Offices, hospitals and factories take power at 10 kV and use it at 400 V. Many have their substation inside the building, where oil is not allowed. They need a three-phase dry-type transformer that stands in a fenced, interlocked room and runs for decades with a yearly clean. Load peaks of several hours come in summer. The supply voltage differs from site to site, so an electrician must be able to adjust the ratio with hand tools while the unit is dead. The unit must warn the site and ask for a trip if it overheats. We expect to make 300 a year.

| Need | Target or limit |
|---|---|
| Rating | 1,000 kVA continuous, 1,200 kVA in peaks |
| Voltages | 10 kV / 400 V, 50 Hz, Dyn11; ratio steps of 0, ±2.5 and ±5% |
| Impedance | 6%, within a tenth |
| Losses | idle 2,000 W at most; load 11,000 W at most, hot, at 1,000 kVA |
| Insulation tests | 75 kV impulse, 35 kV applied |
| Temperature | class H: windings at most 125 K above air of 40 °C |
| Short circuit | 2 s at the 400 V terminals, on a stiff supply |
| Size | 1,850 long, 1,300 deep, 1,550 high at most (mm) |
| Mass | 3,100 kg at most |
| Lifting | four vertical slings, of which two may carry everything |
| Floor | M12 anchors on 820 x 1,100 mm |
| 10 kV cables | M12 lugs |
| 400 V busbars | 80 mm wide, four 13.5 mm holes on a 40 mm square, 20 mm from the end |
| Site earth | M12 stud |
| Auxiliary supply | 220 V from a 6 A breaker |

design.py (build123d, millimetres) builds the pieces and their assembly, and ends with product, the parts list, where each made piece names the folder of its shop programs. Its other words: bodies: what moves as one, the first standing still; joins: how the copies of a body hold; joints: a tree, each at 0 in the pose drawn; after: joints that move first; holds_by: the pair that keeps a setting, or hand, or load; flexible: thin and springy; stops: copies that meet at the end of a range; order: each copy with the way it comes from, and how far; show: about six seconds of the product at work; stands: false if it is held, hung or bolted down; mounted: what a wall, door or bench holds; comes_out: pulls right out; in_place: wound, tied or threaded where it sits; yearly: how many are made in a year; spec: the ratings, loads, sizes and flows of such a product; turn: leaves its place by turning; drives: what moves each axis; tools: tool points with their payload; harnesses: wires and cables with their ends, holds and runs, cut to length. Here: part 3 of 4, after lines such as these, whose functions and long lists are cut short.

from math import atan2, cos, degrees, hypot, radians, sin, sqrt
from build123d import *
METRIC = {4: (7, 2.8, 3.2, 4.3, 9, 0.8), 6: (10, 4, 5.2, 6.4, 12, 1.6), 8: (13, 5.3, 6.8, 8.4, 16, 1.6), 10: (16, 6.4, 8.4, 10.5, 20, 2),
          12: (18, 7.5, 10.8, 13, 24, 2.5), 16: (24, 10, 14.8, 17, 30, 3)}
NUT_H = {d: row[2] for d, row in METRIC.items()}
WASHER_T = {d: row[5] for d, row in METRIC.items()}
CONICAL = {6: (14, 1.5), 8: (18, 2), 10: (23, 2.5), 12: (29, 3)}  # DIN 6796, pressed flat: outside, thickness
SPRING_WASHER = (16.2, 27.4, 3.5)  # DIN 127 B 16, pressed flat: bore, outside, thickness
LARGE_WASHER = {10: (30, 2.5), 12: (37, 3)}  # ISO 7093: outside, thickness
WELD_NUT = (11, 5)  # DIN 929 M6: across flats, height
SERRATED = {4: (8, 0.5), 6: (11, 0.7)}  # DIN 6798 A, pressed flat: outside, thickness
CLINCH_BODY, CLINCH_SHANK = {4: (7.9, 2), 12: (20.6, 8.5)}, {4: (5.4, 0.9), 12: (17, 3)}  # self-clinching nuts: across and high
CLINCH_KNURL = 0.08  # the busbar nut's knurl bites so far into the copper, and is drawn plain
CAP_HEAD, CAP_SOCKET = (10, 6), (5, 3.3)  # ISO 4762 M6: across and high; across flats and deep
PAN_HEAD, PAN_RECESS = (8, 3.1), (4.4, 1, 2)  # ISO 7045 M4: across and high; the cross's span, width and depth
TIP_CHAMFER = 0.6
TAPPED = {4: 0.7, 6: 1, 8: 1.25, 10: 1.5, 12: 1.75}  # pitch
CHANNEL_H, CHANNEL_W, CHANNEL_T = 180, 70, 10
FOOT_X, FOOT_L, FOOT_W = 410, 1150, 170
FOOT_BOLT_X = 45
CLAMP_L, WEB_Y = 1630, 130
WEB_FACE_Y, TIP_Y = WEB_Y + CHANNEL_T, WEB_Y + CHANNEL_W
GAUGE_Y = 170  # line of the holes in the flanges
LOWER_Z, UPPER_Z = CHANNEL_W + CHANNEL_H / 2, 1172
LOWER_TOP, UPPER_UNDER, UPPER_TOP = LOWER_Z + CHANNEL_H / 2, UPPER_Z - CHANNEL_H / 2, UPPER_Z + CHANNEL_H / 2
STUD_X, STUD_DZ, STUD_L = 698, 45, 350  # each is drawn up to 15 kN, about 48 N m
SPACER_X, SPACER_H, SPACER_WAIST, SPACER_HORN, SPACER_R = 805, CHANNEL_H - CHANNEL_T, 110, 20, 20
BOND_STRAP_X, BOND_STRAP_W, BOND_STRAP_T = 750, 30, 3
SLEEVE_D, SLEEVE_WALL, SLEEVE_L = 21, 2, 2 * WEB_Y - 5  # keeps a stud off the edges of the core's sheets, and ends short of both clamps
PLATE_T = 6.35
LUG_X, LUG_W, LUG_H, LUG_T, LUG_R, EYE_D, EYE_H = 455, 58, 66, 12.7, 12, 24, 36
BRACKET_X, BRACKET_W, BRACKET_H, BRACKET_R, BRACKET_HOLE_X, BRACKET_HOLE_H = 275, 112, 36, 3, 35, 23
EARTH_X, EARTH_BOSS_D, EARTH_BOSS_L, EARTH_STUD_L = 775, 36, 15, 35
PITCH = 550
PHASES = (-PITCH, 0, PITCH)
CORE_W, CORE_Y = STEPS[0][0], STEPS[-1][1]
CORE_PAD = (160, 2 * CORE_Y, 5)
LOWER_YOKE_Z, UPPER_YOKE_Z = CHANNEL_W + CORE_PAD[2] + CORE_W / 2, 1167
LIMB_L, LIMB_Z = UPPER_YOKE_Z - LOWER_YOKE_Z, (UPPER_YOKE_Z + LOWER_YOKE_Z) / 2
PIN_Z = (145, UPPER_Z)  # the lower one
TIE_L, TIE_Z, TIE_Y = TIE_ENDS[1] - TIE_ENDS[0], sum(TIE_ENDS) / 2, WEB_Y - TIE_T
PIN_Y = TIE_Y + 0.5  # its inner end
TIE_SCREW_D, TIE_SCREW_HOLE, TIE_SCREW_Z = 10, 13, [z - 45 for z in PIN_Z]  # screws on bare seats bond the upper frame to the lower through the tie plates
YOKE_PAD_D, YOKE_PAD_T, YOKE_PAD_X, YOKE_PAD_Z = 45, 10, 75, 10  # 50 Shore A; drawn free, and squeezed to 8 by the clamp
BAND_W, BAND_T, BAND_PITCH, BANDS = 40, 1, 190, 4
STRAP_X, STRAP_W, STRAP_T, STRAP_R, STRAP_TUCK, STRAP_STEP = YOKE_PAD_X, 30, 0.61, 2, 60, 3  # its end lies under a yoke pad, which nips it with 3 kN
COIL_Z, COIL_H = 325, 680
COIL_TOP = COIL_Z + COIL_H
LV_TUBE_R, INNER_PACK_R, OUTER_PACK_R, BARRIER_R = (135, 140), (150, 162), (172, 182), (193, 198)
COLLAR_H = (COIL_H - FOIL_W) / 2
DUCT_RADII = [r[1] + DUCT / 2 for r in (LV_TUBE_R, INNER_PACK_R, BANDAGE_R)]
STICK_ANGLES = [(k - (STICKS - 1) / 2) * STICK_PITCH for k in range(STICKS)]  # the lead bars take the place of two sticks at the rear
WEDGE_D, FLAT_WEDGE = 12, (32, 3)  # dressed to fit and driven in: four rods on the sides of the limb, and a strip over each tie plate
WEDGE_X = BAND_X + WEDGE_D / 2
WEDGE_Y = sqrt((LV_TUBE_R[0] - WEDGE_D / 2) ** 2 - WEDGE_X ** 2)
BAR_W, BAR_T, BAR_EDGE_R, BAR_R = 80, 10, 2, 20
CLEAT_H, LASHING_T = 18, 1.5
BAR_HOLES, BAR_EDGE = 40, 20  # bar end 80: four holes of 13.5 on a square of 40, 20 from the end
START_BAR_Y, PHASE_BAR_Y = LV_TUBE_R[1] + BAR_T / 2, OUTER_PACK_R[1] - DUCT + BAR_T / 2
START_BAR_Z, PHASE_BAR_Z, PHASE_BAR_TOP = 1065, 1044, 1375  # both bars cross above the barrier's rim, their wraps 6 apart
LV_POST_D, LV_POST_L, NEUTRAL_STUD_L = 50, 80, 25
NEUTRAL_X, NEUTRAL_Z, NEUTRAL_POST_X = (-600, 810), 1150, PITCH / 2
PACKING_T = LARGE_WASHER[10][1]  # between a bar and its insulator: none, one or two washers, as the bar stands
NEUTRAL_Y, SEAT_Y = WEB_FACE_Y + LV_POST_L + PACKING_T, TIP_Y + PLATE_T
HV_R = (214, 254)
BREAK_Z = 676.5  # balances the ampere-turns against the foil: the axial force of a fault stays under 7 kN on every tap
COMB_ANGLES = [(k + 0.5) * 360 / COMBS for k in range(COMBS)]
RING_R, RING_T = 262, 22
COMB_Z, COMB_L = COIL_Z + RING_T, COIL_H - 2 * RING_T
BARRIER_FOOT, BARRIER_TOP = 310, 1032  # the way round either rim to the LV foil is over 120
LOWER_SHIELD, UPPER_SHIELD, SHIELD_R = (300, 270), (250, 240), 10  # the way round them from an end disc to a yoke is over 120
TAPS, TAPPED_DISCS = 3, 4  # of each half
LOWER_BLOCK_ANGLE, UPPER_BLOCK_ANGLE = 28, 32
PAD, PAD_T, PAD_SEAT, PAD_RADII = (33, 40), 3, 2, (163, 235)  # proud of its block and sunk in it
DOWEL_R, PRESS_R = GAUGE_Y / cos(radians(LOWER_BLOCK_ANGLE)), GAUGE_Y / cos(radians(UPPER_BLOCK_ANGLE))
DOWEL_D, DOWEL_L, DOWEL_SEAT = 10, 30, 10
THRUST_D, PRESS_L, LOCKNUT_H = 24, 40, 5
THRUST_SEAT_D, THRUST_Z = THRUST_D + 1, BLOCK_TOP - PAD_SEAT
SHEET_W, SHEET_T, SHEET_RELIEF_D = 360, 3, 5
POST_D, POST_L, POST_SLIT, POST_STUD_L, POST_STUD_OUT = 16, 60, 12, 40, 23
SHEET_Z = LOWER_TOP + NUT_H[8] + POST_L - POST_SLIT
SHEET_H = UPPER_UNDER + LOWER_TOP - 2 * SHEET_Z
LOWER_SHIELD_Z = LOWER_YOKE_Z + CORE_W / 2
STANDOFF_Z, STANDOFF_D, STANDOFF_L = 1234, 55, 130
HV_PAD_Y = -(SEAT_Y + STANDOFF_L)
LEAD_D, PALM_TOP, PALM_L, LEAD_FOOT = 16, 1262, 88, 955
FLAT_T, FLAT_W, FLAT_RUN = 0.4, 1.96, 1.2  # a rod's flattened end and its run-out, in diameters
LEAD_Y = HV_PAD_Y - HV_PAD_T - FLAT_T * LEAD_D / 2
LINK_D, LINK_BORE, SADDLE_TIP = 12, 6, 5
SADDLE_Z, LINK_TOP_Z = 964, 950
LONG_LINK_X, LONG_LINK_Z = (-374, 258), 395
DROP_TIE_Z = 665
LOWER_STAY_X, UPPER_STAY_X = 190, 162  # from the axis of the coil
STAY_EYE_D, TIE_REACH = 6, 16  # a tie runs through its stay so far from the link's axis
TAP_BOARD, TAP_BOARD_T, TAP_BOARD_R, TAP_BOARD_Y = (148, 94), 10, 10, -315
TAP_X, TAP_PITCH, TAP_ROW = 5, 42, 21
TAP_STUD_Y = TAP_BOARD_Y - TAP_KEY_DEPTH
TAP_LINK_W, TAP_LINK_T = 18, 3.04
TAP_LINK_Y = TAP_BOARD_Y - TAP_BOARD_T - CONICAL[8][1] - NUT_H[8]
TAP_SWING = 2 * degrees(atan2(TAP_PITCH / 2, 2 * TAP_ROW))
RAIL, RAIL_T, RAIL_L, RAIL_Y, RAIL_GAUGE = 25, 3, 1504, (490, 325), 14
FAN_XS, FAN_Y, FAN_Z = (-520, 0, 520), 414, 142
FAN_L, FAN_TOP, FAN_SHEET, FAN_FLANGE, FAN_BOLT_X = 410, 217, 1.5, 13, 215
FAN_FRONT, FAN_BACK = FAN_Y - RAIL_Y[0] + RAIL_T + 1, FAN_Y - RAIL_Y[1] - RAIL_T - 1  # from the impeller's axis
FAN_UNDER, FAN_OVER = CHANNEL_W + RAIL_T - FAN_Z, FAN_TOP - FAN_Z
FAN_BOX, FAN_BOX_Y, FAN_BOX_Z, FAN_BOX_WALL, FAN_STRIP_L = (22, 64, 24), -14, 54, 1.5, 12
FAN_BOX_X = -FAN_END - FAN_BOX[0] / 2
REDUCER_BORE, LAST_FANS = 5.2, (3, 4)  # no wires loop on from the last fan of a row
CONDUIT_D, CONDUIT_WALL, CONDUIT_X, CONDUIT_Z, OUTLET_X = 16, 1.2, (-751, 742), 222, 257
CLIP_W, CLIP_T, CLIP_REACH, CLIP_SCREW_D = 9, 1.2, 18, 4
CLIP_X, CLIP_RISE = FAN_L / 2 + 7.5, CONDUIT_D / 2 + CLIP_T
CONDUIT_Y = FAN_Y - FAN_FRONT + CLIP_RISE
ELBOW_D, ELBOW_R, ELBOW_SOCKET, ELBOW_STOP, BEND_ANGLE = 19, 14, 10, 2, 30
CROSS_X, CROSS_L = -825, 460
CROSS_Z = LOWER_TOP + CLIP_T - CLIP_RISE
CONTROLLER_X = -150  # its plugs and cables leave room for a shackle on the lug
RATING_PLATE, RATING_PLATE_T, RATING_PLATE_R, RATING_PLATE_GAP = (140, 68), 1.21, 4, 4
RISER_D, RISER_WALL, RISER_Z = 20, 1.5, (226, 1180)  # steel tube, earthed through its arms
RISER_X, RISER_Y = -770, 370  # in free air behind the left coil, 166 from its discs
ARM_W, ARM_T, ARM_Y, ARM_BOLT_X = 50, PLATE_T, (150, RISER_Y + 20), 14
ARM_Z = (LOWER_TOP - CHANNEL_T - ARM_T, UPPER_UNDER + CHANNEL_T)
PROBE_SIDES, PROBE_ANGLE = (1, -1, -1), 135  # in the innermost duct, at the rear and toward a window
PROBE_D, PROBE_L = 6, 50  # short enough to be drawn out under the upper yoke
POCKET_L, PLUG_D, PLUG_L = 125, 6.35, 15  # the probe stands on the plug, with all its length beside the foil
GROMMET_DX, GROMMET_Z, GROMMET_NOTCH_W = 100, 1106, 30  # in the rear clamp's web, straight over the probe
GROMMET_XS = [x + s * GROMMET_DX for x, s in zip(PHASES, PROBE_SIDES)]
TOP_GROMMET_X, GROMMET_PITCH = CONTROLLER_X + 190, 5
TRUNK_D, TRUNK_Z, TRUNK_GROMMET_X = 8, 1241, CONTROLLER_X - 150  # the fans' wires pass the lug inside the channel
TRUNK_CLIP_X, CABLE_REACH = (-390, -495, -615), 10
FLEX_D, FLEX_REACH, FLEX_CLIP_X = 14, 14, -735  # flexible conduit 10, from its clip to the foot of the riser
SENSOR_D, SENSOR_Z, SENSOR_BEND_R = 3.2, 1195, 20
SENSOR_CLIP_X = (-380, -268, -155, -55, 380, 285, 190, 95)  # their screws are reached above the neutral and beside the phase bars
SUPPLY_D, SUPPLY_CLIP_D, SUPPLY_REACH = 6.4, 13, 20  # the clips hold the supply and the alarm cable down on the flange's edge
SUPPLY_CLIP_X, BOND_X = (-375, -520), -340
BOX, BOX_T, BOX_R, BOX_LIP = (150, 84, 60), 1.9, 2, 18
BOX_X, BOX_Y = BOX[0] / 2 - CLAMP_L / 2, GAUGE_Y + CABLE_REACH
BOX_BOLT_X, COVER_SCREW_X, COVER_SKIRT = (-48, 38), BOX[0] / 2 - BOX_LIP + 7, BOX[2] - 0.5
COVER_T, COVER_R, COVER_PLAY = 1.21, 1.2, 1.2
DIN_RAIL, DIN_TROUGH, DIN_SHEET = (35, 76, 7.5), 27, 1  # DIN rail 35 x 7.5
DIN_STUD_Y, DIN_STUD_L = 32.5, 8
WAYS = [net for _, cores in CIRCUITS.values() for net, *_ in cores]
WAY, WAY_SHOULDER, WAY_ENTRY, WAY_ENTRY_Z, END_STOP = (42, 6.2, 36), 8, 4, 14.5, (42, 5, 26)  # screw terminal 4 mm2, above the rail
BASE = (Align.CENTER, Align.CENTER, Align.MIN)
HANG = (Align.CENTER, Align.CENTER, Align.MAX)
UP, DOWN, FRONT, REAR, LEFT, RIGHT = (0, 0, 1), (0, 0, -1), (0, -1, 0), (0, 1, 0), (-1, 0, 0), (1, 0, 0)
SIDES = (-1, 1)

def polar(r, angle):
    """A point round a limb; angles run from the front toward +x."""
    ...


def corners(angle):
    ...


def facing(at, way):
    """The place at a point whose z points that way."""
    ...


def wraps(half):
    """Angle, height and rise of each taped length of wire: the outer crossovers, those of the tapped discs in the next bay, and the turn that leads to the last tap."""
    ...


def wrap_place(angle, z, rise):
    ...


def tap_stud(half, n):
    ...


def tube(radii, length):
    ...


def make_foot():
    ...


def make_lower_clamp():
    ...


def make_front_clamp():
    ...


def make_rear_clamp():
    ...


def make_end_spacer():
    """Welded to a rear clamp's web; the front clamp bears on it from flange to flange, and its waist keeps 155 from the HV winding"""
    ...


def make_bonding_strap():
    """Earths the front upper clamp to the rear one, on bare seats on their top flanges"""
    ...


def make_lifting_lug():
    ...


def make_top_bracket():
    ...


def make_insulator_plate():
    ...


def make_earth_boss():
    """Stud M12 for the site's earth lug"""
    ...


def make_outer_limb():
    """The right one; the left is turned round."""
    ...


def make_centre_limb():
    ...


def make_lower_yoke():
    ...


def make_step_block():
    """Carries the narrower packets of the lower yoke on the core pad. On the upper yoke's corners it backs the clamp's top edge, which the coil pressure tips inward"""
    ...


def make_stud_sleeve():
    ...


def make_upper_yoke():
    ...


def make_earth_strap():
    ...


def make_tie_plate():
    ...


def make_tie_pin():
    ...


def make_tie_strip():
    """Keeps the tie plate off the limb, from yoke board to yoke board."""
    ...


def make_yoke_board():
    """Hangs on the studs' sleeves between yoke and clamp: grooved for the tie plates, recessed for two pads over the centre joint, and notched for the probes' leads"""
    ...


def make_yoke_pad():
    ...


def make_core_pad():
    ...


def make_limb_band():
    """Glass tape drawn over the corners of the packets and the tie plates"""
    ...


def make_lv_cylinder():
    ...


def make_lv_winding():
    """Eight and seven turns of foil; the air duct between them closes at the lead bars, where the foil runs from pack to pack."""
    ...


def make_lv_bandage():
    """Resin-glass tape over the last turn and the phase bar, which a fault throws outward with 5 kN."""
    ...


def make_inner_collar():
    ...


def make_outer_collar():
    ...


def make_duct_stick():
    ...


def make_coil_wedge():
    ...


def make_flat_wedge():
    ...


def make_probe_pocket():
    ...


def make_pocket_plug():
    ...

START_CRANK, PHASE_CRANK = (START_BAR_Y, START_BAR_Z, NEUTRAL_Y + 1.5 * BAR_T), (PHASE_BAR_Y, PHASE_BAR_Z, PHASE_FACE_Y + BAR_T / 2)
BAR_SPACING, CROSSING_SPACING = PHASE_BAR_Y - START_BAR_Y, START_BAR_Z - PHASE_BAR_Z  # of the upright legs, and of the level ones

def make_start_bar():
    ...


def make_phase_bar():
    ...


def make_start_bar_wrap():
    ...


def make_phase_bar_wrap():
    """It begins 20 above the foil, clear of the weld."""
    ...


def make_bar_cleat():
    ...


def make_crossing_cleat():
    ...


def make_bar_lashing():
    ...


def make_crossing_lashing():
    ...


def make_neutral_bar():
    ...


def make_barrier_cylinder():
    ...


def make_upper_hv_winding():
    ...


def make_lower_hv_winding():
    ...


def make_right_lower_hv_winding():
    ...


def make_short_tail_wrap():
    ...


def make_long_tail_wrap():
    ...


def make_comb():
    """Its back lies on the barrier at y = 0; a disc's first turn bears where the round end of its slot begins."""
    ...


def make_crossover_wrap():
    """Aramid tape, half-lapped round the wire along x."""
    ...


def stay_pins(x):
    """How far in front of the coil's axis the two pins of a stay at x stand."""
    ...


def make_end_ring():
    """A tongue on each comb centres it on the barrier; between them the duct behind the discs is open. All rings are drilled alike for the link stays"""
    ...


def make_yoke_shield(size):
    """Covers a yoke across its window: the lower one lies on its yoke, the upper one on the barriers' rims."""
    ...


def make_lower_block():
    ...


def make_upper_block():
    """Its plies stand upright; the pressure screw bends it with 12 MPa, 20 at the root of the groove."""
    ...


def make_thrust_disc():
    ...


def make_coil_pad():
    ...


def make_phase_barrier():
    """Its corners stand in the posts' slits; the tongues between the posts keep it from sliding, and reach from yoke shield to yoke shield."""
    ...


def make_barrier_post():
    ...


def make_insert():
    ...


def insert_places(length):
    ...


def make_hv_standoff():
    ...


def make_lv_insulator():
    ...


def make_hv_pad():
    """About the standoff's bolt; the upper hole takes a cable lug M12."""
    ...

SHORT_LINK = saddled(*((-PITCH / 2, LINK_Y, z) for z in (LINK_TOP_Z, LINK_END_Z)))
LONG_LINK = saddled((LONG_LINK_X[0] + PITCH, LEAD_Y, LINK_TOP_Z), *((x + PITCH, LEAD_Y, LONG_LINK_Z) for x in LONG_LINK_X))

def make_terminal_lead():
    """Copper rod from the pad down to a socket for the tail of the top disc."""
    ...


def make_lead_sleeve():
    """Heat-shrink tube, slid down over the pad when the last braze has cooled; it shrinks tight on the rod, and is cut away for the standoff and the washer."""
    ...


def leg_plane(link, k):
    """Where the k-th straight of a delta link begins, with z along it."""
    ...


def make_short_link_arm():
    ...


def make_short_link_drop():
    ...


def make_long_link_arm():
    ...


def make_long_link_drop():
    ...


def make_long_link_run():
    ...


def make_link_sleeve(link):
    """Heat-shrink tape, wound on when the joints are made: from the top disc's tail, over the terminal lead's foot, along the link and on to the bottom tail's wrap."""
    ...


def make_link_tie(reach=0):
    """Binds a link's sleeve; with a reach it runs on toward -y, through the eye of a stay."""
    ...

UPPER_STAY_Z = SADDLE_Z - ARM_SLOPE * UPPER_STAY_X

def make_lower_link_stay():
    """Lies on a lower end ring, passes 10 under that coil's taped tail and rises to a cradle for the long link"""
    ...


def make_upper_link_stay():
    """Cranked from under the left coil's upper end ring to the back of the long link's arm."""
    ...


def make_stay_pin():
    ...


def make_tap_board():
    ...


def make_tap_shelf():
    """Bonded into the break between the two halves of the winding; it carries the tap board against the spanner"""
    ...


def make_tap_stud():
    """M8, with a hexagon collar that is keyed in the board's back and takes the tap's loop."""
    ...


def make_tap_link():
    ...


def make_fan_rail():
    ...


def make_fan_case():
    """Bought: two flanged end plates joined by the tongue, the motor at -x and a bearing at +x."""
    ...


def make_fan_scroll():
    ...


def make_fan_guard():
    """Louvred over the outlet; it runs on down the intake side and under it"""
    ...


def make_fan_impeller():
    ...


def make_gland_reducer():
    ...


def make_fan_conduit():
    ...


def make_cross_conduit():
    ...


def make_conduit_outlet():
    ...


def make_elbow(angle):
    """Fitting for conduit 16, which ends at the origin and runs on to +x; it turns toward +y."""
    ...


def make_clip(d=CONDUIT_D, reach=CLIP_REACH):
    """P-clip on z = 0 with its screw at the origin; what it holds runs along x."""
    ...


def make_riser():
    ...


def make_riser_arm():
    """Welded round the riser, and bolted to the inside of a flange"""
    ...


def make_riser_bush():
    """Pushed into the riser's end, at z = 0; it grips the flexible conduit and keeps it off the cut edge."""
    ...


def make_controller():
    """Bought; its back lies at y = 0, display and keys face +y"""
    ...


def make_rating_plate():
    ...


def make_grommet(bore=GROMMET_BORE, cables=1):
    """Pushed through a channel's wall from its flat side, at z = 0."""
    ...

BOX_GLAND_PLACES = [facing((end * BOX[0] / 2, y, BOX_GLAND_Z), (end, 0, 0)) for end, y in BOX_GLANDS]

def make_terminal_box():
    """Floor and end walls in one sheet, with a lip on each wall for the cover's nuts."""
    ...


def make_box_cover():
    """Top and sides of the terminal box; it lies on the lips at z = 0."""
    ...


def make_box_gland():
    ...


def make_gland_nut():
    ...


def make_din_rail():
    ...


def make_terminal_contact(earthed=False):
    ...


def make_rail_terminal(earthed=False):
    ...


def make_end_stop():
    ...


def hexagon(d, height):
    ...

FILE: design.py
def make_rod(d, length):
    with BuildPart() as part:
        Cylinder(d / 2, length, align=HANG)
        chamfer(part.edges().sort_by(Axis.Z)[0], TIP_CHAMFER)
    return part.part


def make_bolt(d, length):
    with BuildPart() as part:
        add([hexagon(d, METRIC[d][1]), make_rod(d, length)])
    return part.part


def make_nut(d, height=None):
    with BuildPart() as part:
        add(hexagon(d, height or NUT_H[d]))
        Hole(d / 2)
    return part.part


def make_weld_nut():
    with BuildPart() as part:
        with BuildSketch():
            RegularPolygon(WELD_NUT[0] / 2, 6, major_radius=False)
            Circle(3, mode=Mode.SUBTRACT)
        extrude(amount=WELD_NUT[1])
    return part.part


def make_washer(d):
    return tube((METRIC[d][3] / 2, METRIC[d][4] / 2), WASHER_T[d])


def make_conical_washer(d):
    return tube((METRIC[d][3] / 2, CONICAL[d][0] / 2), CONICAL[d][1])


def make_spring_washer():
    bore, outside, thick = SPRING_WASHER
    with BuildPart() as part:
        add(tube((bore / 2, outside / 2), thick))
        with Locations((outside / 2, 0, thick / 2)):
            Box(outside, 1, 2 * thick, rotation=(20, 0, 0), mode=Mode.SUBTRACT)
    return part.part


def make_large_washer(d):
    return tube((METRIC[d][3] / 2, LARGE_WASHER[d][0] / 2), LARGE_WASHER[d][1])


def make_serrated_washer(d):
    return tube((METRIC[d][3] / 2, SERRATED[d][0] / 2), SERRATED[d][1])


def make_set_screw(d, length):
    with BuildPart() as part:
        add(make_rod(d, length))
        with BuildSketch():
            RegularPolygon(d / 4, 6, major_radius=False)
        extrude(amount=-0.6 * d, mode=Mode.SUBTRACT)
    return part.part


def make_cap_screw():
    """ISO 4762 M6 x 12"""
    (across, high), (key, deep) = CAP_HEAD, CAP_SOCKET
    with BuildPart() as part:
        add(make_rod(6, 12))
        Cylinder(across / 2, high, align=BASE)
        with BuildSketch(Plane.XY.offset(high)):
            RegularPolygon(key / 2, 6, major_radius=False)
        extrude(amount=-deep, mode=Mode.SUBTRACT)
    return part.part


def pan_head():
    (across, high), (span, width, deep) = PAN_HEAD, PAN_RECESS
    with BuildPart() as part:
        Cylinder(across / 2, high, align=BASE)
        fillet(part.edges().sort_by(Axis.Z)[-1], across / 5)
        with BuildSketch(Plane.XY.offset(high)):
            Rectangle(span, width)
            Rectangle(width, span)
        extrude(amount=-deep, mode=Mode.SUBTRACT)
    return part.part


def make_pan_screw():
    """ISO 7045 M4 x 8"""
    with BuildPart() as part:
        add([pan_head(), make_rod(4, 8)])
    return part.part


def make_clinch_nut(d, knurl=0):
    with BuildPart() as part:
        Cylinder(CLINCH_BODY[d][0] / 2, CLINCH_BODY[d][1], align=BASE)
        Cylinder((CLINCH_SHANK[d][0] + knurl) / 2, CLINCH_SHANK[d][1], align=HANG)
        Hole(d / 2)
    return part.part


def make_clinch_stud():
    with BuildPart() as part:
        Cylinder(2, DIN_STUD_L, align=BASE)
        chamfer(part.edges().sort_by(Axis.Z)[-1], TIP_CHAMFER)
    return part.part


def make_dowel():
    with BuildPart() as part:
        Cylinder(DOWEL_D / 2, DOWEL_L, align=BASE)
        chamfer(part.edges().filter_by(GeomType.CIRCLE), 1)
    return part.part


# ---------------------------------------------------------------- places
def each_phase(places):
    return [Pos(x, 0, 0) * place for x in PHASES for place in places]


def both_sides(places):
    """The front places, then the same turned round to the rear."""
    return [Rot(0, 0, turn) * place for turn in (0, 180) for place in places]


def round_limb(angles, radii, z):
    return [Rot(0, 0, angle) * Pos(0, -r, z) for angle in angles for r in radii]


def lifted(places, by):
    return [place * Pos(0, 0, by) for place in places]


def behind(places, grip):
    """The nut's side of bolted joints."""
    return [place * Pos(0, 0, -grip) * Rot(180, 0, 0) for place in places]


def on_studs(y, taps):
    return each_phase([facing((x, y, z), FRONT) for x, z in (tap_stud(half, n) for n in taps for half in SIDES)])


def in_box(places):
    return [Pos(BOX_X, BOX_Y, UPPER_TOP) * place for place in places]


def on_rail(ys):
    return in_box([Pos(0, y, BOX_T + DIN_RAIL[2]) for y in ys])


def way_y(net):
    return (WAYS.index(net) - (len(WAYS) - 1) / 2) * WAY[1]


PLACES = {
    "Foot": [Pos(s * FOOT_X, 0, 0) for s in SIDES],
    "Lower clamp": both_sides([Pos(0, 0, LOWER_Z)]),
    "Front clamp": [Pos(0, 0, UPPER_Z)],
    "Rear clamp": [Rot(0, 0, 180) * Pos(0, 0, UPPER_Z)],
    "Lifting lug": both_sides([Pos(s * LUG_X, -WEB_Y, UPPER_TOP) for s in SIDES]),
    "Top bracket": [*(Pos(s * BRACKET_X, -WEB_Y, UPPER_TOP) for s in SIDES), *(Pos(x, WEB_Y + PLATE_T, UPPER_TOP) for x in (CONTROLLER_X, BRACKET_X))],
    "Insulator plate": both_sides([Pos(x, -TIP_Y, UPPER_TOP) for x in PHASES]),
    "End spacer": [facing((s * SPACER_X - PLATE_T / 2, 0, z), RIGHT) for z in (LOWER_Z, UPPER_Z) for s in SIDES],
    "Bonding strap": [Pos(BOND_STRAP_X, 0, UPPER_TOP)],
    "Earth boss": [facing((EARTH_X, WEB_FACE_Y, LOWER_Z), REAR)],
    "Earth washer": [facing((EARTH_X, WEB_FACE_Y + EARTH_BOSS_L, LOWER_Z), REAR)],
    "Yoke stud": [facing((s * STUD_X, -STUD_L / 2, z + t * STUD_DZ), FRONT) for z in (LOWER_Z, UPPER_Z) for s in SIDES for t in SIDES],
    "Yoke washer": [place for z in (LOWER_Z, UPPER_Z) for place in both_sides([facing((s * STUD_X, -WEB_FACE_Y, z + t * STUD_DZ), FRONT) for s in SIDES for t in SIDES])],
    "Foot washer": both_sides([Pos(s * FOOT_X + t * FOOT_BOLT_X, -GAUGE_Y, CHANNEL_W + CHANNEL_T) for s in SIDES for t in SIDES]),

    "Core pad": [Pos(s * FOOT_X, 0, CHANNEL_W) for s in SIDES],
    "Step block": [*both_sides([Pos(s * FOOT_X, 0, CHANNEL_W + CORE_PAD[2]) for s in SIDES]),
                   *both_sides([Pos(s * PITCH, 0, UPPER_YOKE_Z + CORE_W / 2) * Rot(0, 180, 0) for s in SIDES])],
    "Lower yoke": [Pos(0, 0, LOWER_YOKE_Z)],
    "Upper yoke": [Pos(0, 0, UPPER_YOKE_Z)],
    "Outer limb": both_sides([Pos(PITCH, 0, LIMB_Z)])[::-1],
    "Centre limb": [Pos(0, 0, LIMB_Z)],
    "Tie strip": each_phase(both_sides([facing((0, -CORE_Y, (UPPER_Z + LOWER_Z) / 2), FRONT)])),
    "Tie plate": each_phase(both_sides([facing((0, -TIE_Y, TIE_Z), FRONT)])),
    "Tie pin": [facing((x, s * PIN_Y, z), (0, s, 0)) for z in PIN_Z for s in SIDES for x in PHASES],
    "Tie washer": [facing((x, s * WEB_FACE_Y, TIE_SCREW_Z[level]), (0, s, 0)) for level, s in ((0, -1), (0, 1), (1, 1)) for x in PHASES],
    "Yoke board": [place for z in (LOWER_Z, UPPER_Z) for place in both_sides([facing((0, -CORE_Y, z), FRONT)])],
    "Limb band": each_phase([Pos(0, 0, LIMB_Z + (k - (BANDS - 1) / 2) * BAND_PITCH) for k in range(BANDS)]),
    "Earth strap": [Pos(STRAP_X, 0, 0)],
    "Strap washer": [Pos(STRAP_X, GAUGE_Y, UPPER_TOP + STRAP_T), *(Pos(BOND_STRAP_X, s * GAUGE_Y, UPPER_TOP + BOND_STRAP_T) for s in SIDES)],

    "LV cylinder": each_phase([Pos(0, 0, COIL_Z)]),
    "LV winding": each_phase([Pos(0, 0, COIL_Z + COLLAR_H)]),
    "Inner collar": each_phase([Pos(0, 0, z) for z in (COIL_Z, COIL_TOP - COLLAR_H)]),
    "Duct stick": each_phase([place for r in DUCT_RADII for place in round_limb(STICK_ANGLES, [r], COIL_Z)]),
    "Start bar": each_phase([Pos()]),
    "Phase bar": each_phase([Pos()]),
    "Bar cleat": each_phase([Pos(0, START_BAR_Y + BAR_SPACING / 2, COIL_TOP)]),
    "Crossing cleat": each_phase([facing((0, (PHASE_BAR_Y + START_CRANK[2] - CLEAT_H) / 2, PHASE_BAR_Z + CROSSING_SPACING / 2), REAR)]),
    "Coil wedge": each_phase([Pos(s * WEDGE_X, t * WEDGE_Y, COIL_Z) for s in SIDES for t in SIDES]),
    "Flat wedge": each_phase(both_sides([Pos(0, -WEB_Y - BAND_T - FLAT_WEDGE[1] / 2, COIL_Z)])),
    "Probe pocket": [Pos(x, 0, COIL_TOP - POCKET_L) * Pos(polar(DUCT_RADII[0], s * PROBE_ANGLE)) for x, s in zip(PHASES, PROBE_SIDES)],

    "Barrier cylinder": each_phase([Pos(0, 0, BARRIER_FOOT)]),
    "Comb": each_phase(round_limb(COMB_ANGLES, [BARRIER_R[1]], COMB_Z)),
    "Upper HV winding": each_phase([Pos(0, 0, BREAK_Z)]),
    "Lower HV winding": each_phase([Pos(0, 0, BREAK_Z)])[:2],
    "Right lower HV winding": each_phase([Pos(0, 0, BREAK_Z)])[2:],
    "Crossover wrap": each_phase([wrap_place(*wrap) for half in SIDES for wrap in wraps(half)]),
    "End ring": each_phase([Pos(0, 0, z) for z in (COIL_Z, COIL_TOP - RING_T)]),
    "Lower yoke shield": [Pos(s * PITCH / 2, 0, LOWER_SHIELD_Z) for s in SIDES],
    "Upper yoke shield": [Pos(s * PITCH / 2, 0, BARRIER_TOP) for s in SIDES],
    "Lower block": each_phase(round_limb(corners(LOWER_BLOCK_ANGLE), [0], LOWER_TOP)),
    "Block dowel": each_phase(round_limb(corners(LOWER_BLOCK_ANGLE), [DOWEL_R], LOWER_TOP - DOWEL_SEAT)),
    "Upper block": each_phase(round_limb(corners(UPPER_BLOCK_ANGLE), [0], COIL_TOP + PAD_T)),
    "Coil pad": [*each_phase(round_limb(corners(LOWER_BLOCK_ANGLE), PAD_RADII, COIL_Z - PAD_T - PAD_SEAT)), *each_phase(round_limb(corners(UPPER_BLOCK_ANGLE), PAD_RADII, COIL_TOP))],
    "Thrust disc": each_phase(round_limb(corners(UPPER_BLOCK_ANGLE), [PRESS_R], THRUST_Z)),
    "Pressure screw": each_phase(round_limb(corners(UPPER_BLOCK_ANGLE), [PRESS_R], THRUST_Z + PLATE_T + PRESS_L)),
    "Pressure locknut": each_phase(round_limb(corners(UPPER_BLOCK_ANGLE), [PRESS_R], UPPER_UNDER + CHANNEL_T)),
    "Phase barrier": [facing((s * PITCH / 2 - SHEET_T / 2, 0, SHEET_Z + SHEET_H / 2), RIGHT) for s in SIDES],
    "Post nut": [facing((s * PITCH / 2, t * GAUGE_Y, z), way) for z, way in ((LOWER_TOP, UP), (UPPER_UNDER, DOWN)) for t in SIDES for s in SIDES],

    "HV standoff": each_phase([facing((0, -SEAT_Y, STANDOFF_Z), FRONT)]),
    "Bar standoff": each_phase([facing((0, SEAT_Y, STANDOFF_Z), REAR)]),
    "LV insulator": [facing((s * NEUTRAL_POST_X, WEB_FACE_Y, NEUTRAL_Z), REAR) for s in SIDES],
    "Seat washer": both_sides(each_phase([facing((0, -TIP_Y, STANDOFF_Z), REAR)])),
    "Neutral stud": [facing((s * NEUTRAL_POST_X, WEB_Y + 1 + NEUTRAL_STUD_L, NEUTRAL_Z), REAR) for s in SIDES],
    "Terminal washer": each_phase([facing((0, LEAD_Y - FLAT_T * LEAD_D / 2, STANDOFF_Z), FRONT)]),
    "HV pad": each_phase([facing((0, HV_PAD_Y, STANDOFF_Z), FRONT)]),
    "Neutral bar": [facing((0, NEUTRAL_Y + BAR_T, NEUTRAL_Z), FRONT)],
    "Neutral nut": each_phase([facing((s * BAR_HOLES / 2, NEUTRAL_Y, NEUTRAL_Z + t * BAR_HOLES / 2), FRONT) for s in SIDES for t in SIDES]),
    **{f"{name} {phase}": [Pos(x, 0, 0)] for name in ("Terminal lead", "Lead sleeve") for phase, x in zip("ABC", PHASES)},
    "Short tail wrap": each_phase([Pos()])[:2],
    "Long tail wrap": each_phase([Pos()])[2:],
    "Short link sleeve": each_phase([Pos()])[1:],
    "Long link sleeve": each_phase([Pos()])[:1],
    **{f"Short link {leg}": each_phase([leg_plane(SHORT_LINK, k).location])[1:] for k, leg in enumerate(("arm", "drop"))},

    **{f"Long link {leg}": each_phase([leg_plane(LONG_LINK, k).location])[:1] for k, leg in enumerate(("arm", "drop", "run"))},
    "Lower link stay": each_phase([Plane((LOWER_STAY_X, 0, COMB_Z), x_dir=FRONT, z_dir=LEFT).location])[:2],
    "Upper link stay": each_phase([Plane((UPPER_STAY_X, 0, COIL_TOP - RING_T), x_dir=FRONT, z_dir=RIGHT).location])[:1],
    "Tap board": each_phase([facing((TAP_X, TAP_BOARD_Y, BREAK_Z), FRONT)]),
    "Tap shelf": each_phase([facing((TAP_X, -HV_R[0], BREAK_Z), FRONT)]),
    "Tap stud": on_studs(TAP_STUD_Y, range(TAPS)),
    "Tap washer": on_studs(TAP_BOARD_Y - TAP_BOARD_T, range(TAPS)),
    "Tap link": each_phase([facing((TAP_X, TAP_LINK_Y, BREAK_Z), FRONT) * Rot(0, 0, TAP_SWING / 2)]),
    "Link washer": on_studs(TAP_LINK_Y - TAP_LINK_T, [1]),

    "Fan rail": both_sides([Pos(0, -RAIL_Y[0], CHANNEL_W), Pos(0, -RAIL_Y[1], CHANNEL_W) * Rot(0, 0, 180)]),
    "Fan case": both_sides([Pos(x, -FAN_Y, FAN_Z) for x in FAN_XS]),
    "Fan conduit": [Pos(0, s * CONDUIT_Y, CONDUIT_Z) for s in SIDES],
    "Cross conduit": [Pos(CROSS_X, 0, CROSS_Z) * Rot(0, -90, 0) * Rot(0, 0, 90)],
    "Conduit elbow": [Pos(CONDUIT_X[0], s * CONDUIT_Y, CONDUIT_Z) * Rot(90 + s * 90, 0, 0) for s in SIDES],
    "Conduit bend": [Pos(CROSS_X, s * CROSS_L / 2, CROSS_Z) * Rot(0, 0, -s * 90) * Rot(-90 + s * 30, 0, 0) for s in SIDES],
    "Conduit clip": [*both_sides([facing((x + s * CLIP_X, FAN_FRONT - FAN_Y, CONDUIT_Z - CLIP_REACH), FRONT) for x in FAN_XS for s in SIDES]),
                     *(Pos(CROSS_X + CLIP_REACH, s * GAUGE_Y, LOWER_TOP + CLIP_T) * Rot(0, 0, 90) * Rot(0, 180, 0) for s in SIDES)],
    "Riser": [Pos(RISER_X, RISER_Y, RISER_Z[0])],
    "Riser arm": [Pos(RISER_X, 0, z) for z in ARM_Z],
    "Riser bush": [facing((RISER_X, RISER_Y, z), way) for z, way in zip(RISER_Z, (DOWN, UP))],
    "Riser washer": [facing((RISER_X + s * ARM_BOLT_X, GAUGE_Y, z), way) for z, way in ((ARM_Z[0], DOWN), (ARM_Z[1] + ARM_T, UP)) for s in SIDES],
    "Controller": [Pos(CONTROLLER_X, WEB_Y + PLATE_T, UPPER_TOP)],
    "Rating plate": [facing((BRACKET_X, WEB_Y + PLATE_T + RATING_PLATE_T, UPPER_TOP + BRACKET_HOLE_H), FRONT)],
    "Bracket washer": [facing((x + s * BRACKET_HOLE_X, WEB_Y, UPPER_TOP + BRACKET_HOLE_H), FRONT) for x in (CONTROLLER_X, BRACKET_X) for s in SIDES],
    "Trunk clip": [facing((x, WEB_FACE_Y, TRUNK_Z - CABLE_REACH), REAR) * Rot(0, 0, 180) for x in TRUNK_CLIP_X],
    "Riser clip": [facing((FLEX_CLIP_X, WEB_FACE_Y, TRUNK_Z - FLEX_REACH), REAR) * Rot(0, 0, 180)],
    "Supply clip": [Pos(x, GAUGE_Y, UPPER_TOP) for x in SUPPLY_CLIP_X],
    "Earth screw washer": [Pos(BOND_X, GAUGE_Y, UPPER_TOP)],
    "Sensor clip": [facing((x, WEB_FACE_Y, SENSOR_Z + CABLE_REACH), REAR) for x in SENSOR_CLIP_X],
    "Grommet": [facing((x, WEB_FACE_Y, GROMMET_Z), REAR) for x in GROMMET_XS],
    "Top grommet": [Pos(TOP_GROMMET_X, GAUGE_Y, UPPER_TOP)],
    "Trunk grommet": [Pos(TRUNK_GROMMET_X, GAUGE_Y, UPPER_TOP)],
    "Terminal box": in_box([Pos()]),
    "Box cover": in_box([Pos(0, 0, BOX[2])]),
    "Cover washer": in_box([Pos(s * COVER_SCREW_X, 0, BOX[2] + COVER_T) for s in SIDES]),
    "Box washer": in_box([Pos(x, GAUGE_Y - BOX_Y, BOX_T) for x in BOX_BOLT_X]),
    "Box gland": in_box(BOX_GLAND_PLACES),
    "DIN rail": in_box([Pos(0, 0, BOX_T)]),
    "Clinch stud": in_box([Pos(0, s * DIN_STUD_Y, 0) for s in SIDES]),
    "Rail terminal": on_rail([way_y(net) for net in WAYS if net != "PE"]),
    "Earth terminal": on_rail([way_y("PE")]),
    "End stop": on_rail([s * (len(WAYS) * WAY[1] + END_STOP[1]) / 2 for s in SIDES]),
}
PLACES |= {
    "Earth nut": lifted(PLACES["Earth washer"], CONICAL[12][1]),
    "Stud sleeve": lifted(PLACES["Yoke stud"], -(STUD_L + SLEEVE_L) / 2),
    "Yoke spring washer": lifted(PLACES["Yoke washer"], WASHER_T[16]),
    "Yoke nut": lifted(PLACES["Yoke washer"], WASHER_T[16] + SPRING_WASHER[2]),
    "Foot bolt": lifted(PLACES["Foot washer"], WASHER_T[16]),
    "Foot spring washer": behind(PLACES["Foot washer"], 2 * CHANNEL_T),
    "Link tie": lifted(PLACES["Short link drop"], LINK_TOP_Z - DROP_TIE_Z),
    "Stay tie": [*(PLACES["Long link run"][0] * Pos(0, 0, stay.position.X - LONG_LINK_X[0]) * Rot(0, 0, -90) for stay in PLACES["Lower link stay"]),
                 *lifted(PLACES["Long link arm"], hypot(UPPER_STAY_X, SADDLE_Z - UPPER_STAY_Z) - SADDLE_TIP)],
    "Stay pin": [stay * facing((out, -RING_T, 0), REAR) for name, x in (("Lower link stay", LOWER_STAY_X), ("Upper link stay", UPPER_STAY_X))
                 for stay in PLACES[name] for out in stay_pins(x)],
    "Yoke pad": [board * Pos(s * YOKE_PAD_X, YOKE_PAD_Z, TIE_Y - CORE_Y) for board in PLACES["Yoke board"] for s in SIDES],
    "Strap bolt": lifted(PLACES["Strap washer"], CONICAL[8][1]),
    "Tie screw": lifted(PLACES["Tie washer"], CONICAL[10][1]),
    "Outer collar": PLACES["Inner collar"],
    "LV bandage": PLACES["LV winding"],
    "Start bar wrap": PLACES["Start bar"],
    "Phase bar wrap": PLACES["Phase bar"],
    "Bar lashing": PLACES["Bar cleat"],
    "Crossing lashing": PLACES["Crossing cleat"],
    "Pocket plug": PLACES["Probe pocket"],
    "Probe": lifted(PLACES["Probe pocket"], PLUG_L + PROBE_L),
    "Barrier post": lifted(PLACES["Post nut"], NUT_H[8]),
    "Post stud": behind(PLACES["Post nut"], POST_STUD_L - POST_STUD_OUT),
    "Insert": [place * end for name, length in (("HV standoff", STANDOFF_L), ("Bar standoff", STANDOFF_L), ("LV insulator", LV_POST_L))
               for place in PLACES[name] for end in insert_places(length)],
    "Seat bolt": lifted(PLACES["Seat washer"], CONICAL[10][1]),
    "Terminal bolt": lifted(PLACES["Terminal washer"], CONICAL[10][1]),
    "Packing washer": lifted(PLACES["Bar standoff"], STANDOFF_L) + lifted(PLACES["LV insulator"], LV_POST_L),
    "Neutral bolt washer": behind(PLACES["Neutral nut"], 2 * BAR_T),
    "Neutral washer": behind(PLACES["Neutral nut"], 2 * BAR_T + LARGE_WASHER[12][1]),
    "Neutral bolt": behind(PLACES["Neutral nut"], 2 * BAR_T + LARGE_WASHER[12][1] + CONICAL[12][1]),
    "Tap nut": lifted(PLACES["Tap washer"], CONICAL[8][1]),
    "Link nut": lifted(PLACES["Link washer"], CONICAL[8][1]),
    "Supply screw": lifted(PLACES["Supply clip"], CLIP_T),
    "Earth screw": lifted(PLACES["Earth screw washer"], SERRATED[6][1]),
    "Rail washer": [rail * Pos(s * FOOT_X, RAIL_GAUGE, RAIL_T) for rail in PLACES["Fan rail"] for s in SIDES],
    "Fan washer": [rail * Pos(x + s * FAN_BOLT_X, RAIL_GAUGE, RAIL_T + FAN_SHEET) for rail in PLACES["Fan rail"] for x in FAN_XS for s in SIDES],
    "Fan scroll": PLACES["Fan case"],
    "Fan impeller": PLACES["Fan case"],
    "Fan guard": lifted(PLACES["Fan case"], FAN_OVER),
    "Conduit outlet": [conduit * Pos(s * OUTLET_X, 0, 0) for conduit in PLACES["Fan conduit"] for s in SIDES],
    "Clip screw": [*lifted(PLACES["Conduit clip"][:-2], CLIP_T), *behind(PLACES["Conduit clip"][-2:], 0)],
    "Riser bolt": lifted(PLACES["Riser washer"], SERRATED[6][1]),
    "Trunk screw": lifted(PLACES["Trunk clip"] + PLACES["Riser clip"], CLIP_T),
    "Sensor screw": lifted(PLACES["Sensor clip"], CLIP_T),
    "Box screw": lifted(PLACES["Box washer"], SERRATED[6][1]),
    "Cover screw": lifted(PLACES["Cover washer"], SERRATED[4][1]),
    "Cover nut": behind(PLACES["Cover washer"], COVER_T + BOX_T),
    "Terminal contact": PLACES["Rail terminal"],
    "Earth contact": PLACES["Earth terminal"],
    "Gland nut": behind(PLACES["Box gland"], BOX_T),
    "DIN rail nut": lifted(PLACES["Clinch stud"], BOX_T + DIN_SHEET),
    "Gland reducer": [PLACES["Fan case"][n - 1] * facing((FAN_BOX_X, FAN_BOX_Y, FAN_BOX_Z), FRONT) for n in LAST_FANS],
    "Bracket bolt": lifted(PLACES["Bracket washer"], CONICAL[8][1]),
    "Bracket nut": behind(PLACES["Bracket washer"][2:], PLATE_T + RATING_PLATE_T),
}
PLACES |= {
    "Foot nut": lifted(PLACES["Foot spring washer"], SPRING_WASHER[2]),
    "Bar washer": lifted(PLACES["Packing washer"], PACKING_T + BAR_T),
    "Bar spring washer": lifted(PLACES["Packing washer"], 2 * PACKING_T + BAR_T),
    "Bar bolt": lifted(PLACES["Packing washer"], 2 * PACKING_T + BAR_T + CONICAL[10][1]),
    "Rail bolt": lifted(PLACES["Rail washer"], SERRATED[6][1]),
    "Rail nut": behind(PLACES["Rail washer"], RAIL_T + CHANNEL_T),
    "Fan screw": lifted(PLACES["Fan washer"], CONICAL[6][1]),
    "Fan nut": behind(PLACES["Fan washer"], RAIL_T + FAN_SHEET),
}


def placed(name, piece):
    return [place * piece for place in PLACES[name]]


if __name__ == "__main__":
    assembly = Compound(children=[
        *placed("Foot", make_foot()),  # Foot
        *placed("Lower clamp", make_lower_clamp()),  # Lower clamp
        *placed("Front clamp", make_front_clamp()),  # Front clamp
        *placed("Rear clamp", make_rear_clamp()),  # Rear clamp
        *placed("Lifting lug", make_lifting_lug()),  # Lifting lug
        *placed("Top bracket", make_top_bracket()),  # Top bracket
        *placed("Insulator plate", make_insulator_plate()),  # Insulator plate
        *placed("End spacer", make_end_spacer()),  # End spacer
        *placed("Bonding strap", make_bonding_strap()),  # Bonding strap
        *placed("Earth boss", make_earth_boss()),  # Earth boss
        *placed("Earth washer", make_conical_washer(12)),  # Earth washer
        *placed("Earth nut", make_nut(12)),  # Earth nut
        *placed("Yoke stud", make_rod(16, STUD_L)),  # Yoke stud
        *placed("Stud sleeve", make_stud_sleeve()),  # Stud sleeve
        *placed("Yoke washer", make_washer(16)),  # Yoke washer
        *placed("Yoke spring washer", make_spring_washer()),  # Yoke spring washer
        *placed("Yoke nut", make_nut(16)),  # Yoke nut
        *placed("Foot bolt", make_bolt(16, 45)),  # Foot bolt
        *placed("Foot washer", make_washer(16)),  # Foot washer
        *placed("Foot spring washer", make_spring_washer()),  # Foot spring washer
        *placed("Foot nut", make_nut(16)),  # Foot nut
        *placed("Core pad", make_core_pad()),  # Core pad
        *placed("Step block", make_step_block()),  # Step block
        *placed("Lower yoke", make_lower_yoke()),  # Lower yoke
        *placed("Upper yoke", make_upper_yoke()),  # Upper yoke
        *placed("Outer limb", make_outer_limb()),  # Outer limb
        *placed("Centre limb", make_centre_limb()),  # Centre limb
        *placed("Tie strip", make_tie_strip()),  # Tie strip
        *placed("Tie plate", make_tie_plate()),  # Tie plate
        *placed("Tie pin", make_tie_pin()),  # Tie pin
        *placed("Tie washer", make_conical_washer(10)),  # Tie washer
        *placed("Tie screw", make_bolt(10, 20)),  # Tie screw
        *placed("Yoke board", make_yoke_board()),  # Yoke board
        *placed("Yoke pad", make_yoke_pad()),  # Yoke pad
        *placed("Limb band", make_limb_band()),  # Limb band
        *placed("Earth strap", make_earth_strap()),  # Earth strap
        *placed("Strap washer", make_conical_washer(8)),  # Strap washer
        *placed("Strap bolt", make_bolt(8, 16)),  # Strap bolt
        *placed("LV cylinder", make_lv_cylinder()),  # LV cylinder
        *placed("LV winding", make_lv_winding()),  # LV winding
        *placed("LV bandage", make_lv_bandage()),  # LV bandage
        *placed("Inner collar", make_inner_collar()),  # Inner collar
        *placed("Outer collar", make_outer_collar()),  # Outer collar
        *placed("Duct stick", make_duct_stick()),  # Duct stick
        *placed("Start bar", make_start_bar()),  # Start bar
        *placed("Phase bar", make_phase_bar()),  # Phase bar
        *placed("Start bar wrap", make_start_bar_wrap()),  # Start bar wrap
        *placed("Phase bar wrap", make_phase_bar_wrap()),  # Phase bar wrap
        *placed("Bar cleat", make_bar_cleat()),  # Bar cleat
        *placed("Bar lashing", make_bar_lashing()),  # Bar lashing
        *placed("Crossing cleat", make_crossing_cleat()),  # Crossing cleat
        *placed("Crossing lashing", make_crossing_lashing()),  # Crossing lashing
        *placed("Coil wedge", make_coil_wedge()),  # Coil wedge
        *placed("Flat wedge", make_flat_wedge()),  # Flat wedge
        *placed("Probe pocket", make_probe_pocket()),  # Probe pocket
        *placed("Pocket plug", make_pocket_plug()),  # Pocket plug
        *placed("Probe", make_rod(PROBE_D, PROBE_L)),  # Probe
        *placed("Barrier cylinder", make_barrier_cylinder()),  # Barrier cylinder
        *placed("Comb", make_comb()),  # Comb
        *placed("Upper HV winding", make_upper_hv_winding()),  # Upper HV winding
        *placed("Lower HV winding", make_lower_hv_winding()),  # Lower HV winding
        *placed("Right lower HV winding", make_right_lower_hv_winding()),  # Right lower HV winding
        *placed("Crossover wrap", make_crossover_wrap()),  # Crossover wrap
        *placed("End ring", make_end_ring()),  # End ring
        *placed("Lower yoke shield", make_yoke_shield(LOWER_SHIELD)),  # Lower yoke shield
        *placed("Upper yoke shield", make_yoke_shield(UPPER_SHIELD)),  # Upper yoke shield
        *placed("Lower block", make_lower_block()),  # Lower block
        *placed("Block dowel", make_dowel()),  # Block dowel
        *placed("Upper block", make_upper_block()),  # Upper block
        *placed("Coil pad", make_coil_pad()),  # Coil pad
        *placed("Thrust disc", make_thrust_disc()),  # Thrust disc
        *placed("Pressure screw", make_set_screw(10, PRESS_L)),  # Pressure screw
        *placed("Pressure locknut", make_nut(10, LOCKNUT_H)),  # Pressure locknut
        *placed("Phase barrier", make_phase_barrier()),  # Phase barrier
        *placed("Barrier post", make_barrier_post()),  # Barrier post
        *placed("Post stud", make_set_screw(8, POST_STUD_L)),  # Post stud
        *placed("Post nut", make_nut(8)),  # Post nut
        *placed("HV standoff", make_hv_standoff()),  # HV standoff
        *placed("Bar standoff", make_hv_standoff()),  # Bar standoff
        *placed("LV insulator", make_lv_insulator()),  # LV insulator
        *placed("Insert", make_insert()),  # Insert
        *placed("Seat washer", make_conical_washer(10)),  # Seat washer
        *placed("Seat bolt", make_bolt(10, 25)),  # Seat bolt
        *placed("Neutral stud", make_rod(10, NEUTRAL_STUD_L)),  # Neutral stud
        *placed("Terminal washer", make_conical_washer(10)),  # Terminal washer
        *placed("Terminal bolt", make_bolt(10, 30)),  # Terminal bolt
        *placed("Packing washer", make_large_washer(10)),  # Packing washer
        *placed("Bar washer", make_large_washer(10)),  # Bar washer
        *placed("Bar spring washer", make_conical_washer(10)),  # Bar spring washer
        *placed("Bar bolt", make_bolt(10, 35)),  # Bar bolt
        *placed("HV pad", make_hv_pad()),  # HV pad
        *placed("Terminal lead A", make_terminal_lead()),  # Terminal lead A
        *placed("Terminal lead B", make_terminal_lead()),  # Terminal lead B
        *placed("Terminal lead C", make_terminal_lead()),  # Terminal lead C
        *placed("Lead sleeve A", make_lead_sleeve()),  # Lead sleeve A
        *placed("Lead sleeve B", make_lead_sleeve()),  # Lead sleeve B
        *placed("Lead sleeve C", make_lead_sleeve()),  # Lead sleeve C
        *placed("Short link arm", make_short_link_arm()),  # Short link arm
        *placed("Short link drop", make_short_link_drop()),  # Short link drop
        *placed("Long link arm", make_long_link_arm()),  # Long link arm
        *placed("Long link drop", make_long_link_drop()),  # Long link drop
        *placed("Long link run", make_long_link_run()),  # Long link run
        *placed("Short link sleeve", make_link_sleeve(SHORT_LINK)),  # Short link sleeve
        *placed("Long link sleeve", make_link_sleeve(LONG_LINK)),  # Long link sleeve
        *placed("Link tie", make_link_tie()),  # Link tie
        *placed("Stay tie", make_link_tie(TIE_REACH)),  # Stay tie
        *placed("Lower link stay", make_lower_link_stay()),  # Lower link stay
        *placed("Upper link stay", make_upper_link_stay()),  # Upper link stay
        *placed("Stay pin", make_stay_pin()),  # Stay pin
        *placed("Short tail wrap", make_short_tail_wrap()),  # Short tail wrap
        *placed("Long tail wrap", make_long_tail_wrap()),  # Long tail wrap
        *placed("Neutral bar", make_neutral_bar()),  # Neutral bar
        *placed("Neutral bolt", make_bolt(12, 40)),  # Neutral bolt
        *placed("Neutral bolt washer", make_large_washer(12)),  # Neutral bolt washer
        *placed("Neutral washer", make_conical_washer(12)),  # Neutral washer
        *placed("Neutral nut", make_clinch_nut(12, CLINCH_KNURL)),  # Neutral nut
        *placed("Tap board", make_tap_board()),  # Tap board
        *placed("Tap shelf", make_tap_shelf()),  # Tap shelf
        *placed("Tap stud", make_tap_stud()),  # Tap stud
        *placed("Tap washer", make_conical_washer(8)),  # Tap washer
        *placed("Tap nut", make_nut(8)),  # Tap nut
        *placed("Tap link", make_tap_link()),  # Tap link
        *placed("Link washer", make_conical_washer(8)),  # Link washer
        *placed("Link nut", make_nut(8)),  # Link nut
        *placed("Fan rail", make_fan_rail()),  # Fan rail
        *placed("Rail bolt", make_bolt(6, 25)),  # Rail bolt
        *placed("Rail washer", make_serrated_washer(6)),  # Rail washer
        *placed("Rail nut", make_nut(6)),  # Rail nut
        *placed("Fan case", make_fan_case()),  # Fan case
        *placed("Fan scroll", make_fan_scroll()),  # Fan scroll
        *placed("Fan guard", make_fan_guard()),  # Fan guard
        *placed("Fan impeller", make_fan_impeller()),  # Fan impeller
        *placed("Fan screw", make_cap_screw()),  # Fan screw
        *placed("Fan washer", make_conical_washer(6)),  # Fan washer
        *placed("Fan nut", make_weld_nut()),  # Fan nut
        *placed("Fan conduit", make_fan_conduit()),  # Fan conduit
        *placed("Cross conduit", make_cross_conduit()),  # Cross conduit
        *placed("Conduit outlet", make_conduit_outlet()),  # Conduit outlet
        *placed("Conduit elbow", make_elbow(90)),  # Conduit elbow
        *placed("Conduit bend", make_elbow(BEND_ANGLE)),  # Conduit bend
        *placed("Conduit clip", make_clip()),  # Conduit clip
        *placed("Clip screw", make_pan_screw()),  # Clip screw
        *placed("Riser", make_riser()),  # Riser
        *placed("Riser arm", make_riser_arm()),  # Riser arm
        *placed("Riser bush", make_riser_bush()),  # Riser bush
        *placed("Riser washer", make_serrated_washer(6)),  # Riser washer
        *placed("Riser bolt", make_bolt(6, 16)),  # Riser bolt
        *placed("Controller", make_controller()),  # Controller
        *placed("Rating plate", make_rating_plate()),  # Rating plate
        *placed("Bracket bolt", make_bolt(8, 20)),  # Bracket bolt
        *placed("Bracket washer", make_conical_washer(8)),  # Bracket washer
        *placed("Bracket nut", make_nut(8)),  # Bracket nut
        *placed("Grommet", make_grommet()),  # Grommet
        *placed("Top grommet", make_grommet(SENSOR_D, len(PHASES))),  # Top grommet
        *placed("Trunk grommet", make_grommet(TRUNK_D)),  # Trunk grommet
        *placed("Trunk clip", make_clip(TRUNK_D, CABLE_REACH)),  # Trunk clip
        *placed("Riser clip", make_clip(FLEX_D, FLEX_REACH)),  # Riser clip
        *placed("Trunk screw", make_pan_screw()),  # Trunk screw
        *placed("Sensor clip", make_clip(SENSOR_D, CABLE_REACH)),  # Sensor clip
        *placed("Sensor screw", make_pan_screw()),  # Sensor screw
        *placed("Supply clip", make_clip(SUPPLY_CLIP_D, SUPPLY_REACH)),  # Supply clip
        *placed("Supply screw", make_pan_screw()),  # Supply screw
        *placed("Earth screw", make_bolt(6, 12)),  # Earth screw
        *placed("Earth screw washer", make_serrated_washer(6)),  # Earth screw washer
        *placed("Gland reducer", make_gland_reducer()),  # Gland reducer
        *placed("Terminal box", make_terminal_box()),  # Terminal box
        *placed("Box washer", make_serrated_washer(6)),  # Box washer
        *placed("Box screw", make_cap_screw()),  # Box screw
        *placed("Box cover", make_box_cover()),  # Box cover
        *placed("Cover nut", make_clinch_nut(4)),  # Cover nut
        *placed("Cover washer", make_serrated_washer(4)),  # Cover washer
        *placed("Cover screw", make_pan_screw()),  # Cover screw
        *placed("Box gland", make_box_gland()),  # Box gland
        *placed("Gland nut", make_gland_nut()),  # Gland nut
        *placed("Clinch stud", make_clinch_stud()),  # Clinch stud
        *placed("DIN rail", make_din_rail()),  # DIN rail
        *placed("DIN rail nut", make_nut(4)),  # DIN rail nut
        *placed("Rail terminal", make_rail_terminal()),  # Rail terminal
        *placed("Terminal contact", make_terminal_contact()),  # Terminal contact
        *placed("Earth terminal", make_rail_terminal(earthed=True)),  # Earth terminal
        *placed("Earth contact", make_terminal_contact(earthed=True)),  # Earth contact
        *placed("End stop", make_end_stop()),  # End stop
    ])


# ---------------------------------------------------------------- product
def copies(*names):
    return [f"{name}-{k + 1}" for name in names for k in range(len(PLACES[name]))]


def place_of(copy):
    name, _, number = copy.rpartition("-")
    return PLACES[name][int(number) - 1]


def share(name, k, of=3):
    """The k-th of equal shares of a piece's copies: a phase's, a side's or a level's."""
    each = len(PLACES[name]) // of
    return copies(name)[k * each:(k + 1) * each]


def made(material, finish, *names, **more):
    return {name: {"folder": name.lower().replace(" ", "_"), "material": material, "finish": finish, **more} for name in names}


def bought(what, *names, **more):
    return {name: {"bought": what, **more} for name in names}


def thread(d, start, end, male=False):
    return {"male": male, "d": d, "pitch": TAPPED[d], "from": start, "to": end}


def clamp_threads(web, top, bottom):
    edge = CHANNEL_H / 2
    return [*(thread(d, (x, -WEB_FACE_Y, z), (x, -WEB_Y, z)) for x, z, d in web if d in TAPPED),
            *(thread(d, (x, -GAUGE_Y, s * edge), (x, -GAUGE_Y, s * (edge - CHANNEL_T))) for s, holes in ((1, top), (-1, bottom)) for x, d in holes if d in TAPPED)]


def joined(how, these, those):
    """Each of these to its own one of those; where there are fewer of those, they are shared in turn."""
    return [[this, those[k * len(those) // len(these)], how] for k, this in enumerate(these)]


def put(these, way=UP, travel=60):
    return {"put": these, "from": way, "travel": travel}
